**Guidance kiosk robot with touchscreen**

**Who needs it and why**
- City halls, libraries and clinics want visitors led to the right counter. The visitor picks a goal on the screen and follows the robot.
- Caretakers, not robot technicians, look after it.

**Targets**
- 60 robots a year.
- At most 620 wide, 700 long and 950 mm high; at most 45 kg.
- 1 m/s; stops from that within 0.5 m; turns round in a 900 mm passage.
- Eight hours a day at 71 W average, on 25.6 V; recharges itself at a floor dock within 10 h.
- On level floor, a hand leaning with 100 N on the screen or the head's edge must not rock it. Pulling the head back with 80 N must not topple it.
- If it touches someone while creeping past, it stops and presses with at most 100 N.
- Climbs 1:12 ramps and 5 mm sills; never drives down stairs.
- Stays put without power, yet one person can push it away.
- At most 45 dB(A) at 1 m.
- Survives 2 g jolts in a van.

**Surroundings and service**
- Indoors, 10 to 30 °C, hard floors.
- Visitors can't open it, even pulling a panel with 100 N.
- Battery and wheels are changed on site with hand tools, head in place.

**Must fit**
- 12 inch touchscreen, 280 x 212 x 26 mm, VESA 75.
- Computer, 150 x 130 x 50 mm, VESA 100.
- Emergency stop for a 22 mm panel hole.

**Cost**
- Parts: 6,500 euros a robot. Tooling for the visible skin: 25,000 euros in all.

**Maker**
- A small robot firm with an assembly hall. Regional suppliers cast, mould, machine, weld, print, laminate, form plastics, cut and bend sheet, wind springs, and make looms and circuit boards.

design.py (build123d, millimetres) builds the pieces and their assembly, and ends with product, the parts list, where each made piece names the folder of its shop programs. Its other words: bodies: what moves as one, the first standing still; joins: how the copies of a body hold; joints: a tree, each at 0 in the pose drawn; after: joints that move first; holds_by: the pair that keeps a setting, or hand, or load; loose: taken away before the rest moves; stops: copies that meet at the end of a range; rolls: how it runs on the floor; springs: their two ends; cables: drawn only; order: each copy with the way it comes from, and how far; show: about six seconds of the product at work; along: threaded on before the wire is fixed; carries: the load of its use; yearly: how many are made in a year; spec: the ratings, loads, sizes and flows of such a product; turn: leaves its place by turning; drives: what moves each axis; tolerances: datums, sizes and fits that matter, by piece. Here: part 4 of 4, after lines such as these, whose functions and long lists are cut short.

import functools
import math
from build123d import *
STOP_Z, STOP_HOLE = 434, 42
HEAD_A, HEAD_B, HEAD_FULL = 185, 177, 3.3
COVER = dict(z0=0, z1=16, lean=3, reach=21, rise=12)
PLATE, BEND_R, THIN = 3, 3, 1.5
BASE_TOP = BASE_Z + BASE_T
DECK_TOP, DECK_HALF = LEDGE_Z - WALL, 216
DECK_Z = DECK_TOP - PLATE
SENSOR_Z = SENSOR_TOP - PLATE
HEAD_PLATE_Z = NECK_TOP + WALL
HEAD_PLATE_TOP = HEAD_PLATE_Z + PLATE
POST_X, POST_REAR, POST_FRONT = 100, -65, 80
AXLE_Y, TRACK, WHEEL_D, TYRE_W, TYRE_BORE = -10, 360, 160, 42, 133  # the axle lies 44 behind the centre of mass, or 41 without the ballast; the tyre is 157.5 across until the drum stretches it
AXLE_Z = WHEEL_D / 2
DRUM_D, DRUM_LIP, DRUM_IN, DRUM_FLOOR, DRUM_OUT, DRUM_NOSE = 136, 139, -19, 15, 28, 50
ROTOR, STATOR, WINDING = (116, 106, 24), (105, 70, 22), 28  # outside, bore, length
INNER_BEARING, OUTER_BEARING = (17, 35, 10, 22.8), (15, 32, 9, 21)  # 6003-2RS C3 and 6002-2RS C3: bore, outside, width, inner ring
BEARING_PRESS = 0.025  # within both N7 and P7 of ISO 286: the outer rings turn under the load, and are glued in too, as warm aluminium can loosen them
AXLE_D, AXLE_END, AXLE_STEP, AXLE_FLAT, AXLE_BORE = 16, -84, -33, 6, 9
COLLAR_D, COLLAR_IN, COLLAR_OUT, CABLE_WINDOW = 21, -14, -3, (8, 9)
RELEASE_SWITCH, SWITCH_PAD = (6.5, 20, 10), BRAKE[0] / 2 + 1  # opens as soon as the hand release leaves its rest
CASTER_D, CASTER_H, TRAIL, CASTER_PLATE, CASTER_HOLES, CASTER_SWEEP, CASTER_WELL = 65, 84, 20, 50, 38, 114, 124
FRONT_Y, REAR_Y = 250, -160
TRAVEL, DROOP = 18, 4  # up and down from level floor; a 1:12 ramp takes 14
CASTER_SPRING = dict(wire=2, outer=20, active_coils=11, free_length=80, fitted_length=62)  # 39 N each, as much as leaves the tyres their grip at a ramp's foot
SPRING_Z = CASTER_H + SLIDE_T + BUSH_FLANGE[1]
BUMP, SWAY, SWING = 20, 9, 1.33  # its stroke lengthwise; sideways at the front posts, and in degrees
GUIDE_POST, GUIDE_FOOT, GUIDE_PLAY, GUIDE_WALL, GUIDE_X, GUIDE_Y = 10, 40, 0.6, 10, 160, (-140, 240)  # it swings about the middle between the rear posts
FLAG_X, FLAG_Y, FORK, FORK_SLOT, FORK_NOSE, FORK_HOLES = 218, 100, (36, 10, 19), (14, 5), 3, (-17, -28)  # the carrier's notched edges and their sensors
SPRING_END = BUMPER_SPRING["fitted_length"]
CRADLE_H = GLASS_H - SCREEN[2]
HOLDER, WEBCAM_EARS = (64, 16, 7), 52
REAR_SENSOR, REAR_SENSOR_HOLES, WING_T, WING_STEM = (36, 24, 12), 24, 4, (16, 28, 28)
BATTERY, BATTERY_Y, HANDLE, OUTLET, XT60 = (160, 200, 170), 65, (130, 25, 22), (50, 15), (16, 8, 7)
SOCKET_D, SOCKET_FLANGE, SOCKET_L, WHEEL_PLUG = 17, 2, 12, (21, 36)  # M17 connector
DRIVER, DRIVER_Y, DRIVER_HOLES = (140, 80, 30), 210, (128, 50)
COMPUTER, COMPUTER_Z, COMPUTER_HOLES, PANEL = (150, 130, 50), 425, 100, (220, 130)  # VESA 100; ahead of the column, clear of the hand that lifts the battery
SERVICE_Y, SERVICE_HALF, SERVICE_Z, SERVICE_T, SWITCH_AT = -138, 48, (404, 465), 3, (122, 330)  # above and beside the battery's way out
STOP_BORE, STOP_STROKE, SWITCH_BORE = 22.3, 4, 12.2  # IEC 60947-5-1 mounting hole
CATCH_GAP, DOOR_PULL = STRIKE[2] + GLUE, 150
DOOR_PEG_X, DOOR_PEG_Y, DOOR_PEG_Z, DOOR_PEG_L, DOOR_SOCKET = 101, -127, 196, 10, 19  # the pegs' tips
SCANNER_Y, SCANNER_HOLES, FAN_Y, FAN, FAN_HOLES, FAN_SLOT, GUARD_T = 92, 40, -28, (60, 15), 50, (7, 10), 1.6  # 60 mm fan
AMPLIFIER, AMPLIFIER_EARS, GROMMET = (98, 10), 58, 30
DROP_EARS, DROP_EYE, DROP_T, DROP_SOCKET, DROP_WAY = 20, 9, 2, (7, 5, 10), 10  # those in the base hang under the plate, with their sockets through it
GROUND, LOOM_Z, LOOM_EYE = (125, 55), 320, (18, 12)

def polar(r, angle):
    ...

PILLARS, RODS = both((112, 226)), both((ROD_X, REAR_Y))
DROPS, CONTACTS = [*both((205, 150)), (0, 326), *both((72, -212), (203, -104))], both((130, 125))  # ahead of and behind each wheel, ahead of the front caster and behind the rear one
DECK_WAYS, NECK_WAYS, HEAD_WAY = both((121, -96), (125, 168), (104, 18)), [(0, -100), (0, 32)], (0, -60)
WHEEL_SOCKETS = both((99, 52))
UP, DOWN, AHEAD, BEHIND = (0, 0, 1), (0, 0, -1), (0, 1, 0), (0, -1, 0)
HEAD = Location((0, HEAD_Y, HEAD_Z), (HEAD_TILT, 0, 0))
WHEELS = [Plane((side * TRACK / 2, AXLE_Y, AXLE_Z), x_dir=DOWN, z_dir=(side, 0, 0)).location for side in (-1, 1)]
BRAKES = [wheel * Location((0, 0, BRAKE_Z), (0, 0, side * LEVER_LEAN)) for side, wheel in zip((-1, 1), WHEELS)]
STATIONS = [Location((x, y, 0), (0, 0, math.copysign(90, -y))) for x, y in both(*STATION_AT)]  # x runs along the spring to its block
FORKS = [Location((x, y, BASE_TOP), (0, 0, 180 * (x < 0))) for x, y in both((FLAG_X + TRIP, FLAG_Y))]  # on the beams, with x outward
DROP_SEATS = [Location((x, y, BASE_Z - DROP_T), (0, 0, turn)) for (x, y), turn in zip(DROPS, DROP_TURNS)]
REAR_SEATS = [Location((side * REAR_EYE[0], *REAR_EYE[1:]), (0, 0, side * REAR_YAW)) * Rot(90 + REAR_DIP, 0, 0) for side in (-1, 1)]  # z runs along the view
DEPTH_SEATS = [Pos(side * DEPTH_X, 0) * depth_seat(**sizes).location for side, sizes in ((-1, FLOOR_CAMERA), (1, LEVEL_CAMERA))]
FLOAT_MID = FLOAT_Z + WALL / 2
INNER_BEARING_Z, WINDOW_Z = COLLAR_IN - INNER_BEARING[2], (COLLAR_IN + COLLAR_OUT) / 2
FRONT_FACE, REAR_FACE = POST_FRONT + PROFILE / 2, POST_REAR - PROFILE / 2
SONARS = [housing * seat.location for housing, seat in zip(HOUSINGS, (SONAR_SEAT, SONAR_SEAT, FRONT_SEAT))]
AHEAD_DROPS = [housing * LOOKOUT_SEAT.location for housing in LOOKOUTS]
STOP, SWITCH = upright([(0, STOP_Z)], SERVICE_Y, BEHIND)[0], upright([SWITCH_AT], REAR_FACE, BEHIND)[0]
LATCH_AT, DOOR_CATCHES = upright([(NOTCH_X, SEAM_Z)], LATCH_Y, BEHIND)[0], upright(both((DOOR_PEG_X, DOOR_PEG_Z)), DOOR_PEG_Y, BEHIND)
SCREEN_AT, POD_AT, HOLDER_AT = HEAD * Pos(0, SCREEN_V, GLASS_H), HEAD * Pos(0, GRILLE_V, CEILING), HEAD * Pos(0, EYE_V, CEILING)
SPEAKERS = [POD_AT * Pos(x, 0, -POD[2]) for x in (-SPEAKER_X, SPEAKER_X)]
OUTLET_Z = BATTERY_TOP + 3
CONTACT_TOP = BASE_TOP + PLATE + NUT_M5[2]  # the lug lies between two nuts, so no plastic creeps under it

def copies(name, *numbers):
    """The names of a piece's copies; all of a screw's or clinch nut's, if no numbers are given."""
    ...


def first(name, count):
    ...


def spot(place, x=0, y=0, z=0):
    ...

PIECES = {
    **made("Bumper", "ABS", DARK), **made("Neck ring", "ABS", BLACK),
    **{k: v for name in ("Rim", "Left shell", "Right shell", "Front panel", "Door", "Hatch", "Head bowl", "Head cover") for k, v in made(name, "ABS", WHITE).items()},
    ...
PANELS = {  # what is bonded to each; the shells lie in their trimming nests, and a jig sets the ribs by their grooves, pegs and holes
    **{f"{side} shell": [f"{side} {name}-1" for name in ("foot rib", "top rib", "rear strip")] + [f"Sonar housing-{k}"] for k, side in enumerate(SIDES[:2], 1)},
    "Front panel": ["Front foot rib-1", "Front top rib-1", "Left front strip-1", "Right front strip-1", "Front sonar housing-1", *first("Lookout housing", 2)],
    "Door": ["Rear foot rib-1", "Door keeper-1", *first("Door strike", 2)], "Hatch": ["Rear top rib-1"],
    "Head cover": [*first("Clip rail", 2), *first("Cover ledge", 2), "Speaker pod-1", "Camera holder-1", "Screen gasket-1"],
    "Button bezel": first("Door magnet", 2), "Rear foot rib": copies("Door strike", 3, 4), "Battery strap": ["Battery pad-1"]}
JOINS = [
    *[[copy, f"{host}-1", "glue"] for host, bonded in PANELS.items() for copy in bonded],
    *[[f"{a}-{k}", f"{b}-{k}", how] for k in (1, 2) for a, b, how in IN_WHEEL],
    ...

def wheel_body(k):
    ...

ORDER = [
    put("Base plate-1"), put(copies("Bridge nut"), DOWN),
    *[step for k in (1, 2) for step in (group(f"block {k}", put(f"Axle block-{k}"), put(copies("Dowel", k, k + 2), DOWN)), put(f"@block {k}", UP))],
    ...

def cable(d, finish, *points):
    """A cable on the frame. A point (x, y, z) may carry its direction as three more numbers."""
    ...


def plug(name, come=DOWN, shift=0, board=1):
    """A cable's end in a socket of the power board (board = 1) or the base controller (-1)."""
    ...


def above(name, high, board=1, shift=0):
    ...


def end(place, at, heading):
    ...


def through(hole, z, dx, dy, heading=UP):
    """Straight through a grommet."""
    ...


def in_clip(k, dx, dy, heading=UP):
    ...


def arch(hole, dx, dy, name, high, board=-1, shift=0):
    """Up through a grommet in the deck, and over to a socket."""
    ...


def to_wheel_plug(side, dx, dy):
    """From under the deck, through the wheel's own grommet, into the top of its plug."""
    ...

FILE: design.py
def axle_lead(side, d, colour, u, v, *inside):
    """From inside the hub, out by the window and along the axle's bore at (u, v), and up to the wheel's plug."""
    wheel, z, bend = WHEELS[side > 0], WINDOW_Z + d / 2 - 0.6 * u, 11
    return cable(d, colour, *[end(wheel, at, heading) for at, heading in inside], end(wheel, (COLLAR_D / 2, v, z), (-1, 0, 0)),
                 end(wheel, (u, v, z + u - COLLAR_D / 2), DOWN), end(wheel, (u, v, AXLE_END), DOWN), end(wheel, (-bend, v, AXLE_END - bend - u), (-1, 0, 0)),
                 *to_wheel_plug(side, u, side * v))


def wheel_cables(side):
    (x, y), hole, k, z = WHEEL_SOCKETS[side > 0], FRONT_WAYS[side > 0], 1 + (side > 0), -STATOR[2] / 2 - 1.3
    phases = [axle_lead(side, 1.8, "red", u, v, *[((*polar(r, angle), z), (*polar(-1, heading), 0)) for r, angle in ((39, coil), (26, 10 + coil / 2))])
              for u, v, coil, heading in ((1.8, 1.2, 20, 25), (0, 2, 40, 55), (-1.8, 1.2, 60, 85))]
    return [*phases, axle_lead(side, 3.5, "grey", 0, -1.2, ((21.5, -1.2, WINDOW_Z + 1), (-1, 0, 0))),
            cable(3, "yellow", (side * 141, AXLE_Y + 21, AXLE_Z + 36, 0, 1, 1.7), (side * 122, 22, 146), *to_wheel_plug(side, -4.5, 0)),
            cable(2, "white", end(BRAKES[side > 0], (-SWITCH_PAD - RELEASE_SWITCH[0], 0, 12), (-1, 0, 0)), (side * 138, -10, 146), (side * 118, 8, 152), *to_wheel_plug(side, -3, -4.5)),
            cable(7, "black", (x, y, DECK_TOP - SOCKET_L, *DOWN), (side * 118, y + 14, 128), (side * 128, 125, 118, *AHEAD), *through(hole, DECK_Z, -side * 7, 0),
                  (side * 70, DRIVER_PLUG_Y + 10, 268, -side, 0, 0), (side * 14, DRIVER_PLUG_Y, DRIVER_TOP + 8, *DOWN), (side * 14, DRIVER_PLUG_Y, DRIVER_TOP, *DOWN)),
            cable(3, "yellow", (x + side * 5, y, DECK_TOP - SOCKET_L, *DOWN), (side * 124, y + 12, 140), (side * 128, 125, 134, *AHEAD),
                  *[(-100, 178, 146), (0, 180, 148, 1, 0, 0), (100, 176, 148)] * (side < 0), *arch(RIGHT_WAY, 2 + 4 * (side > 0), -7, f"brake {k}", 50 + 5 * k, 1))]


def under_deck(dx, dy, z):
    """From the right rear grommet across to the left one, clear of the battery's way out."""
    return [*through(RIGHT_REAR_WAY, DECK_Z, dx, dy, DOWN), (90, REAR_WAY[1] + dy, z, -1, 0, 0), (-90, REAR_WAY[1] + dy, z, -1, 0, 0)]


def bumper_cable(k, dx, dy, *between):
    return cable(2.5, "grey", end(FORKS[k - 1], (FORK_HOLES[1], 0, FORK[2]), UP), *between, *arch(LEFT_WAY, dx, dy, f"bumper {k}", 26))


def drop_cable(k, heading, hole, dx, dy, high, *between):
    """Out of the side of a socket, and along the base plate until it is clear of the carrier's stroke."""
    long, wide, top = DROP_SOCKET
    return cable(2, "grey", end(DROP_SEATS[k - 1], (heading[0] * long / 2, heading[1] * wide / 2, top - 2), heading), *between, *arch(hole, dx, dy, f"drop {k}", high))


def past_caster(side):
    return [(side * 69, REAR_Y, FLOOR_RUN, *AHEAD), (side * 69, REAR_Y + 30, FLOOR_RUN, *AHEAD), (side * 70, REAR_Y + 46, 50, *UP)]


def behind_wheel(side):
    return [(side * 185, -114, FLOOR_RUN, -side, 0, 0), (side * 148, -110, FLOOR_RUN, -side, 0, 0), (side * 138, -109, 44, *UP)]


def panel_cable(d, seat, z, name, *between):
    """From the back of a sensor in a panel to the base controller."""
    return cable(d, "grey", end(seat, (0, 0, z), (0, 0, z)), *between, (*above(name, 16, -1), *DOWN), plug(name, board=-1))


DRIVER_PLUG_Y, DRIVER_TOP = DRIVER_Y + 8 - DRIVER[1] / 2, DECK_TOP + DRIVER[2] + 6
PC_Y, PC_HIGH = FRONT_FACE + PLATE + 22, COMPUTER_Z + COMPUTER[1] / 2
FRONT_WAYS, WHEEL_WAYS = DECK_WAYS[2:4], DECK_WAYS[4:]
REAR_WAY, RIGHT_REAR_WAY, LEFT_WAY, RIGHT_WAY = DECK_WAYS[:4]
LIVE_POLE, SWITCHED_POLE = ((SWITCH_AT[0], REAR_FACE + 24, SWITCH_AT[1] + dz) for dz in (-8, 8))
TWIN = ((-1, "red"), (1, "black"))
FLOOR_RUN = BASE_TOP + 2


def to_computer(side):
    """Round a front post, into the computer's side."""
    return [(side * 118, POST_FRONT, COMPUTER_Z - 42), (side * 100, PC_Y, COMPUTER_Z - 20, -side, 0, 0), (side * COMPUTER[0] / 2, PC_Y, COMPUTER_Z - 20, -side, 0, 0)]


def from_computer(x):
    """Out of the computer's top, and back over its panel."""
    return [(x, PC_Y, PC_HIGH, *UP), (x, FRONT_FACE, PC_HIGH + 24, *BEHIND)]


def to_head(dx, dy):
    return [*through(NECK_WAYS[0], SENSOR_Z, dx, dy), *through(HEAD_WAY, HEAD_PLATE_Z, dx, dy)]


#   battery  25.6 V, 768 Wh, 20 A fuse inside the pack, XT60 plug, then the main switch, to the power board
#   charge   5 A from the dock's contacts, through a low-leakage 15 A diode and a 7.5 A fuse, to the pack's side of the main switch
#   dock     the controller reads the contacts, and takes 20 V as docked; off the dock 1 kohm holds them at 1 V for each mA that the diode leaks
#   ground   tied to the base plate at one place, by a wire from the power board's minus to a screw of its own, on a spot left bare of powder
#   motors   25.6 V, through two 30 A relays in series, to the dual driver, which draws 16 A at most; each motor takes 4 A rated and 11 A peak by three 1 mm2 leads
#   wheels   phases, absolute encoder (5 V, from the driver), brake and release switch of each wheel end in one keyed plug on the deck
#   stop     each of the button's two contacts feeds one relay's coil, in series with a transistor of the controller; the second also feeds the brakes, and a diode keeps their kick off its relay
#   release  the two brakes' switches lie in series with the button's first contact: with either brake levered off the motors get no power, and the controller reads a stop
#   start    the first relay charges the driver through 10 ohm, then the second closes; the controller reads the driver's supply, and so finds a welded contact
#   logic    25.6 V, 5 A fuse, to the computer (1 A), the stop circuit (1 A, then 0.3 A) and the 12 V converter
#   12 V     3 A, from the power board: screen (0.9 A), laser scanner (0.3 A), fan (0.1 A), base controller (0.2 A)
#   5 V      0.5 A, on the base controller: two bumper sensors, nine drop sensors, three sonars, each on an input of its own; RS-485 to the driver
#   USB      5 V from the computer: base controller, two depth cameras, two rear sensors, touch panel, webcam, amplifier and by it the speakers
#   in all   computer and USB 27 W, stop circuit 8 W, 12 V rail 21 W, driving 15 W: 71 W, or 9.7 hours on nine tenths of the pack
# Speeds: 1 m/s only ahead, on floor that the lookouts have seen; 0.1 m/s in reverse, while the rear sensors find the way free, and within 0.4 m of anything
# Stops: the brakes close in 0.1 s and the tyres give 1.9 m/s2, so 0.37 m from 1 m/s and 13 mm from 0.1 m/s; the bumper has 17.5 left once it trips, and 0.3 m/s would take 55
#   A hit also turns the motors against the travel within 10 ms, but the stop from 0.1 m/s doesn't depend on it
CABLES = [
    cable(4, "red", (OUTLET[0] + 3.6, OUTLET[1], OUTLET_Z + 16, *UP), (75, 10, 280), (116, -8, 305), (*LIVE_POLE, *BEHIND)),
    cable(4, "red", (*SWITCHED_POLE, *AHEAD), (128, 10, 325), (136, 105, 270), (*above("battery", 36, shift=-3.6), *DOWN), plug("battery", shift=-3.6)),
    cable(4, "black", (OUTLET[0] - 3.6, OUTLET[1], OUTLET_Z + 16, *UP), (80, 38, 272), (128, 70, 268), (*above("battery", 30, shift=3.6), *DOWN), plug("battery", shift=3.6)),
    cable(3, "red", (*LIVE_POLE, *AHEAD), (140, -15, 300), (*above("charge", 40), *DOWN), plug("charge")),
    cable(6, "red", plug("motors", UP), (*above("motors", 36), *UP), (100, 162, 280), (42, DRIVER_PLUG_Y, DRIVER_TOP + 12, *DOWN), (42, DRIVER_PLUG_Y, DRIVER_TOP, *DOWN)),
    cable(3, "green", (GROUND[0], GROUND[1] + 16, BASE_TOP + 3, *AHEAD), (128, 95, 62), (132, 150, 110), *arch(RIGHT_WAY, 8, 0, "ground", 32, 1)),
    *wheel_cables(-1), *wheel_cables(1),
    cable(3, "red", (CONTACTS[1][0] - 17, CONTACTS[1][1], CONTACT_TOP + 3, -1, 0, 0), (101, 126, 54, *UP), (108, 160, 110), *arch(RIGHT_WAY, 6, 5, "charge", 66, 1, -1)),
    cable(3, "black", (CONTACTS[0][0] + 17, CONTACTS[0][1], CONTACT_TOP + 3, 1, 0, 0), (-101, 128, 54, *UP), (-84, 172, 100), (0, 176, 120, 1, 0, 0), (100, 178, 125),
          *arch(RIGHT_WAY, 1, 8, "charge", 70, 1, 1)),
    cable(3.5, "yellow", (0, SERVICE_Y + 36, STOP_Z, *AHEAD), (55, -48, STOP_Z - 15), *in_clip(0, 4, 4, DOWN), (*above("stop", 30), *DOWN), plug("stop")),
    cable(4, "black", plug("computer", UP), (*above("computer", 50), *UP), *in_clip(2, 0, 0), *to_computer(1)),
    cable(4, "black", plug("head", UP), (*above("head", 40), *UP), *in_clip(0, -4, -4), (70, -45, 440), (25, -90, 495), *to_head(6, 0), (40, -42, 742), end(HEAD, (80, -20, CRADLE_H), (0, 0, 1))),
    cable(3, "black", plug("neck", UP), (*above("neck", 40), *UP), *in_clip(0, 4, -4), (88, -25, 420), (25, 20, 500), *through(NECK_WAYS[1], SENSOR_Z, 6, 0), (8, 50, 562, *AHEAD), (8, SCANNER_Y - 25, 562, *AHEAD)),
    *[cable(1.5, colour, plug("neck", UP, 3 + dx), (*above("neck", 40, shift=3 + dx), *UP), *in_clip(0, dx, 0), (82 + dx, -22, 420), (22 + dx, 12, 500),
            *through(NECK_WAYS[1], SENSOR_Z, dx, -6), (dx, 18, 555, *BEHIND), (dx, FAN_Y + FAN[0] / 2, 550, *BEHIND)) for dx, colour in TWIN],
    cable(4, "grey", plug("controller", UP), (*above("controller", 20), *UP), (150, -55, 240), *under_deck(0, 6, 146), *arch(REAR_WAY, 0, 6, "power", 60)),
    cable(3.5, "grey", plug("computer", UP, board=-1), (*above("computer", 50, -1), *UP), *in_clip(1, 0, 0), *to_computer(-1)),
    cable(3, "grey", plug("driver", UP, board=-1), (*above("driver", 30, -1), *UP), (-108, 150, 278), (-42, DRIVER_PLUG_Y, DRIVER_TOP + 10, *DOWN), (-42, DRIVER_PLUG_Y, DRIVER_TOP, *DOWN)),
    bumper_cable(1, -8, 3, (-172, 122, 105)), bumper_cable(2, -3, 8, (172, 125, 100), (135, 186, 122), (85, 188, 127), (0, 188, 130, -1, 0, 0), (-100, 186, 134)),
    drop_cable(1, (1, 0, 0), LEFT_WAY, -8, -3, 34, (-184, 150, 48, *UP), (-165, 154, 85)),
    drop_cable(2, (-1, 0, 0), LEFT_WAY, -4, -7, 42, (184, 150, 48, *UP), (160, 165, 80), (95, 184, 106), (0, 184, 110, -1, 0, 0), (-105, 176, 112)),
    drop_cable(3, (-1, 0, 0), LEFT_WAY, 2, 8, 34, (-80, 300, FLOOR_RUN, -1, -1, 0), (-110, 260, FLOOR_RUN, *BEHIND), (-110, 244, 50, *UP), (-98, 226, 110), (-104, 198, 138)),
    drop_cable(4, AHEAD, REAR_WAY, -6, -6, 32, *past_caster(-1), (-104, -110, 118)),
    drop_cable(5, AHEAD, REAR_WAY, 0, -8, 34, *past_caster(1), (40, -112, 126), (-30, -112, 140), (-95, -104, 146, -1, 0, 0)),
    drop_cable(6, (1, 0, 0), REAR_WAY, -8, 0, 26, *behind_wheel(-1)),
    drop_cable(7, (-1, 0, 0), REAR_WAY, -6, 5, 26, *behind_wheel(1), (122, -102, 105), (80, -90, 130, -1, 0, 0), (-90, -88, 130, -1, 0, 0)),
    panel_cable(2, AHEAD_DROPS[0], DROP_SOCKET[2], "drop 8", (-95, 215, 262), (-150, 150, 245)), panel_cable(2, AHEAD_DROPS[1], DROP_SOCKET[2], "drop 9", (30, 218, 272), (-95, 160, 255)),
    panel_cable(2.5, SONARS[0], -7, "sonar 1", (-135, -85, 242), (-155, -25, 240)),
    panel_cable(2.5, SONARS[1], -7, "sonar 2", (128, -86, 226), *under_deck(6, 0, 152), *through(REAR_WAY, DECK_Z, 6, 0), (-150, -10, 250)),
    panel_cable(2.5, SONARS[2], -7, "sonar 3", (-10, 235, 250), (-85, 182, 285), (-120, 125, 250)),
    cable(4, "blue", *from_computer(-10), (-9, 52, 512, *BEHIND), *through(NECK_WAYS[1], SENSOR_Z, -6, 0), (-8, 50, 564, *AHEAD), (-8, SCANNER_Y - 25, 564, *AHEAD)),
    *[cable(3.5, "black", *from_computer(6 + side * 5), (side * 3, 57, 512, *BEHIND), *through(NECK_WAYS[1], SENSOR_Z, side * 2, 7), (side * 4, 36, 645, *UP), end(seat, (side * 38, 0, 0), (0, 0, 1)))
      for side, seat in zip((-1, 1), DEPTH_SEATS)],
    *[cable(2.5, "black", *from_computer(side * 62), (side * 60, 35, 508, *BEHIND), (side * 34, -84, 494), *through(NECK_WAYS[0], SENSOR_Z, side * 6, -6), end(seat, (0, -REAR_SENSOR[1] / 2, REAR_SENSOR[2] / 2), AHEAD))
      for side, seat in zip((-1, 1), REAR_SEATS)],
    cable(5, "black", *from_computer(-50), (-48, 35, 514, *BEHIND), (-22, -60, 505), *to_head(-6, 0), (-40, -42, 742), end(HEAD, (-80, -20, CRADLE_H), (0, 0, 1))),
    cable(3, "black", *from_computer(50), (48, 35, 514, *BEHIND), (18, -60, 508), *to_head(0, 6), (20, -30, 738), (62, 5, 722), (AMPLIFIER[0] - 16, AMPLIFIER[1], HEAD_PLATE_TOP + 8, 1, 0, 0)),
    cable(2.5, "black", *from_computer(35), (33, 35, 511, *BEHIND), (8, -70, 500), *to_head(0, -6), (-15, -35, 745), (-50, 60, 765), (-60, 122, 800), end(HOLDER_AT, (-15, 0, -HOLDER[2] - 1.5), (0, 0, 1))),
    *[cable(1.5, colour, (AMPLIFIER[0] + side * 6 + dx, AMPLIFIER[1] - 10, HEAD_PLATE_TOP + 14, *UP), (AMPLIFIER[0] - 5 + side * 2 + dx, -40, 742), (66 + side * 4 + dx, -108, 735),
            *[(0, -122, 732 + dx)] * (side < 0), end(speaker, (4 * dx, 0, -14), (0, 0, 1))) for side, speaker in zip((-1, 1), SPEAKERS) for dx, colour in TWIN],
]

RATED, PEAK, SPEED = 3, 8, 720  # N m and degrees a second at each wheel: 1 m/s
HAND = 100  # N, leaning on the screen or on the cover's edge
product = {
    "name": "Guide robot with touchscreen",
    "yearly": 60,
    "pieces": PIECES,
    "bodies": {
        "frame": ["Base plate-1"], "left wheel": wheel_body(1), "right wheel": wheel_body(2),
        "front fork": ["Caster fork-1"], "front caster wheel": ["Caster wheel-1"], "rear fork": ["Caster fork-2"], "rear caster wheel": ["Caster wheel-2"],
        "caster slide": ["Caster slide-1", "Caster plate-2", *first("Linear bearing", 2), *copies("Bearing screw"), *copies("Caster screw", 5, 6, 7, 8)],
        "bumper": [*first("Bumper", 2), "Bumper carrier-1", *first("Bumper knee", 8), *first("Knee insert", 8), *copies("Knee screw")], "stop button": ["Stop button-1"],
        "door": ["Door-1", *PANELS["Door"], *PANELS["Rear foot rib"]], "latch": ["Latch cam-1"],
    },
    "joins": JOINS,
    "tolerances": {name: {"features": [{"at": [(outside - BEARING_PRESS) / 2, 0, z + wide / 2], "size": "JS6", "ra": 0.8}]}
                   for name, (_, outside, wide, _), z in (("Wheel lid", INNER_BEARING, INNER_BEARING_Z), ("Wheel drum", OUTER_BEARING, DRUM_FLOOR))},
    "joints": [
        *[{"name": name, "type": "hinge", "on": "frame", "moves": name, "at": spot(wheel), "axis": [-1, 0, 0]} for name, wheel in zip(("left wheel", "right wheel"), WHEELS)],
        {"name": "rear spring", "type": "slide", "on": "frame", "moves": "caster slide", "at": [0, REAR_Y, CASTER_H], "axis": UP, "range": [-DROOP, TRAVEL]},
        *[joint for where, on, y in (("front", "frame", FRONT_Y), ("rear", "caster slide", REAR_Y)) for joint in (
            {"name": f"{where} swivel", "type": "hinge", "on": on, "moves": f"{where} fork", "at": [0, y, CASTER_H - 10], "axis": UP},
            {"name": f"{where} caster", "type": "hinge", "on": f"{where} fork", "moves": f"{where} caster wheel", "at": [0, y - TRAIL, CASTER_D / 2], "axis": [-1, 0, 0]})],
        {"name": "bumper", "type": "turn-slide", "on": "frame", "moves": "bumper", "at": [0, GUIDE_Y[0], FLOAT_MID], "axis": AHEAD, "about": UP,
         "range": {"slide": [-BUMP, BUMP], "turn": [-SWING, SWING]}},  # the two front posts end its swing
        {"name": "stop", "type": "slide", "on": "frame", "moves": "stop button", "at": spot(STOP), "axis": AHEAD, "range": [0, STOP_STROKE], "holds_by": ["Stop button-1", "Stop switch-1"]},
        {"name": "latch", "type": "hinge", "on": "frame", "moves": "latch", "at": spot(LATCH_AT), "axis": BEHIND, "range": [0, 90], "holds_by": ["Latch cam-1", "Latch body-1"]},
        {"name": "door", "type": "slide", "on": "frame", "moves": "door", "at": [0, DOOR_PEG_Y, DOOR_PEG_Z], "axis": BEHIND, "range": [0, DOOR_PULL], "loose": True,
         "after": {"latch": 90}},  # unlatched, it sticks on four magnets
    ],
    "stops": [
        {"joint": "rear spring", "at": -DROOP, "between": ["Linear bearing-1", "Guide rod-1"]}, {"joint": "rear spring", "at": TRAVEL, "between": ["Linear bearing-1", "Stop sleeve-1"]},
        *[{"joint": "bumper.slide", "at": at, "between": ["Bumper carrier-1", "Bumper post-1"]} for at in (-BUMP, BUMP)],
        *[{"joint": "stop", "at": at, "between": ["Stop button-1", "Stop switch-1"]} for at in (0, STOP_STROKE)],
        *[{"joint": "latch", "at": at, "between": ["Latch cam-1", "Latch body-1"]} for at in (0, 90)],
    ],
    "springs": [
        *[{"copy": f"Caster spring-{k}", "from": ["caster slide", [x, y, SPRING_Z]], "to": ["frame", [x, y, SPRING_Z + CASTER_SPRING["fitted_length"]]]} for k, (x, y) in enumerate(RODS, 1)],
        *[{"copy": f"Bumper spring-{k}", "from": ["bumper", spot(s, 0, 0, FLOAT_MID)], "to": ["frame", spot(s, SPRING_END, 0, FLOAT_MID)]} for k, s in enumerate(STATIONS, 1)],
    ],
    "drives": [{"joint": name, "by": [f"Stator-{k}", f"Rotor-{k}"], "rated": RATED, "peak": PEAK, "speed": SPEED, "brake": True} for k, name in enumerate(("left wheel", "right wheel"), 1)],
    "rolls": {"along": AHEAD, "wheels": [["left wheel", "Tyre-1"], ["right wheel", "Tyre-2"], ["front caster", "Caster wheel-1"], ["rear caster", "Caster wheel-2"]]},
    "cables": CABLES,
    "order": ORDER,
    "show": [
        {"move": {"roll": 600}, "seconds": 2},
        {"move": {"bumper.slide": -BUMP, "rear spring": 10}, "seconds": 0.5},
        {"move": {"bumper.slide": 0, "rear spring": 0, "front swivel": 180, "rear swivel": 180}, "seconds": 1},
        {"move": {"roll": 0}, "seconds": 2},
        {"move": {"front swivel": 0, "rear swivel": 0, "stop": STOP_STROKE}, "seconds": 0.8},
    ],
    "carries": [{"on": ["Screen case-1"], "newtons": HAND}],
    "spec": {"size": [554, 630, 863], "grams": 42500,
             "volts": 25.6, "watts": 71, "run_hours": 8, "mates": [["Screen cradle-1", "VESA 75"], ["Computer panel-1", "VESA 100"]],
             "loads": [{"on": "Head cover-1", "newtons": HAND, "way": DOWN, "at": spot(HEAD, 0, COVER["reach"] - HEAD_B, COVER["z1"])}]},
}
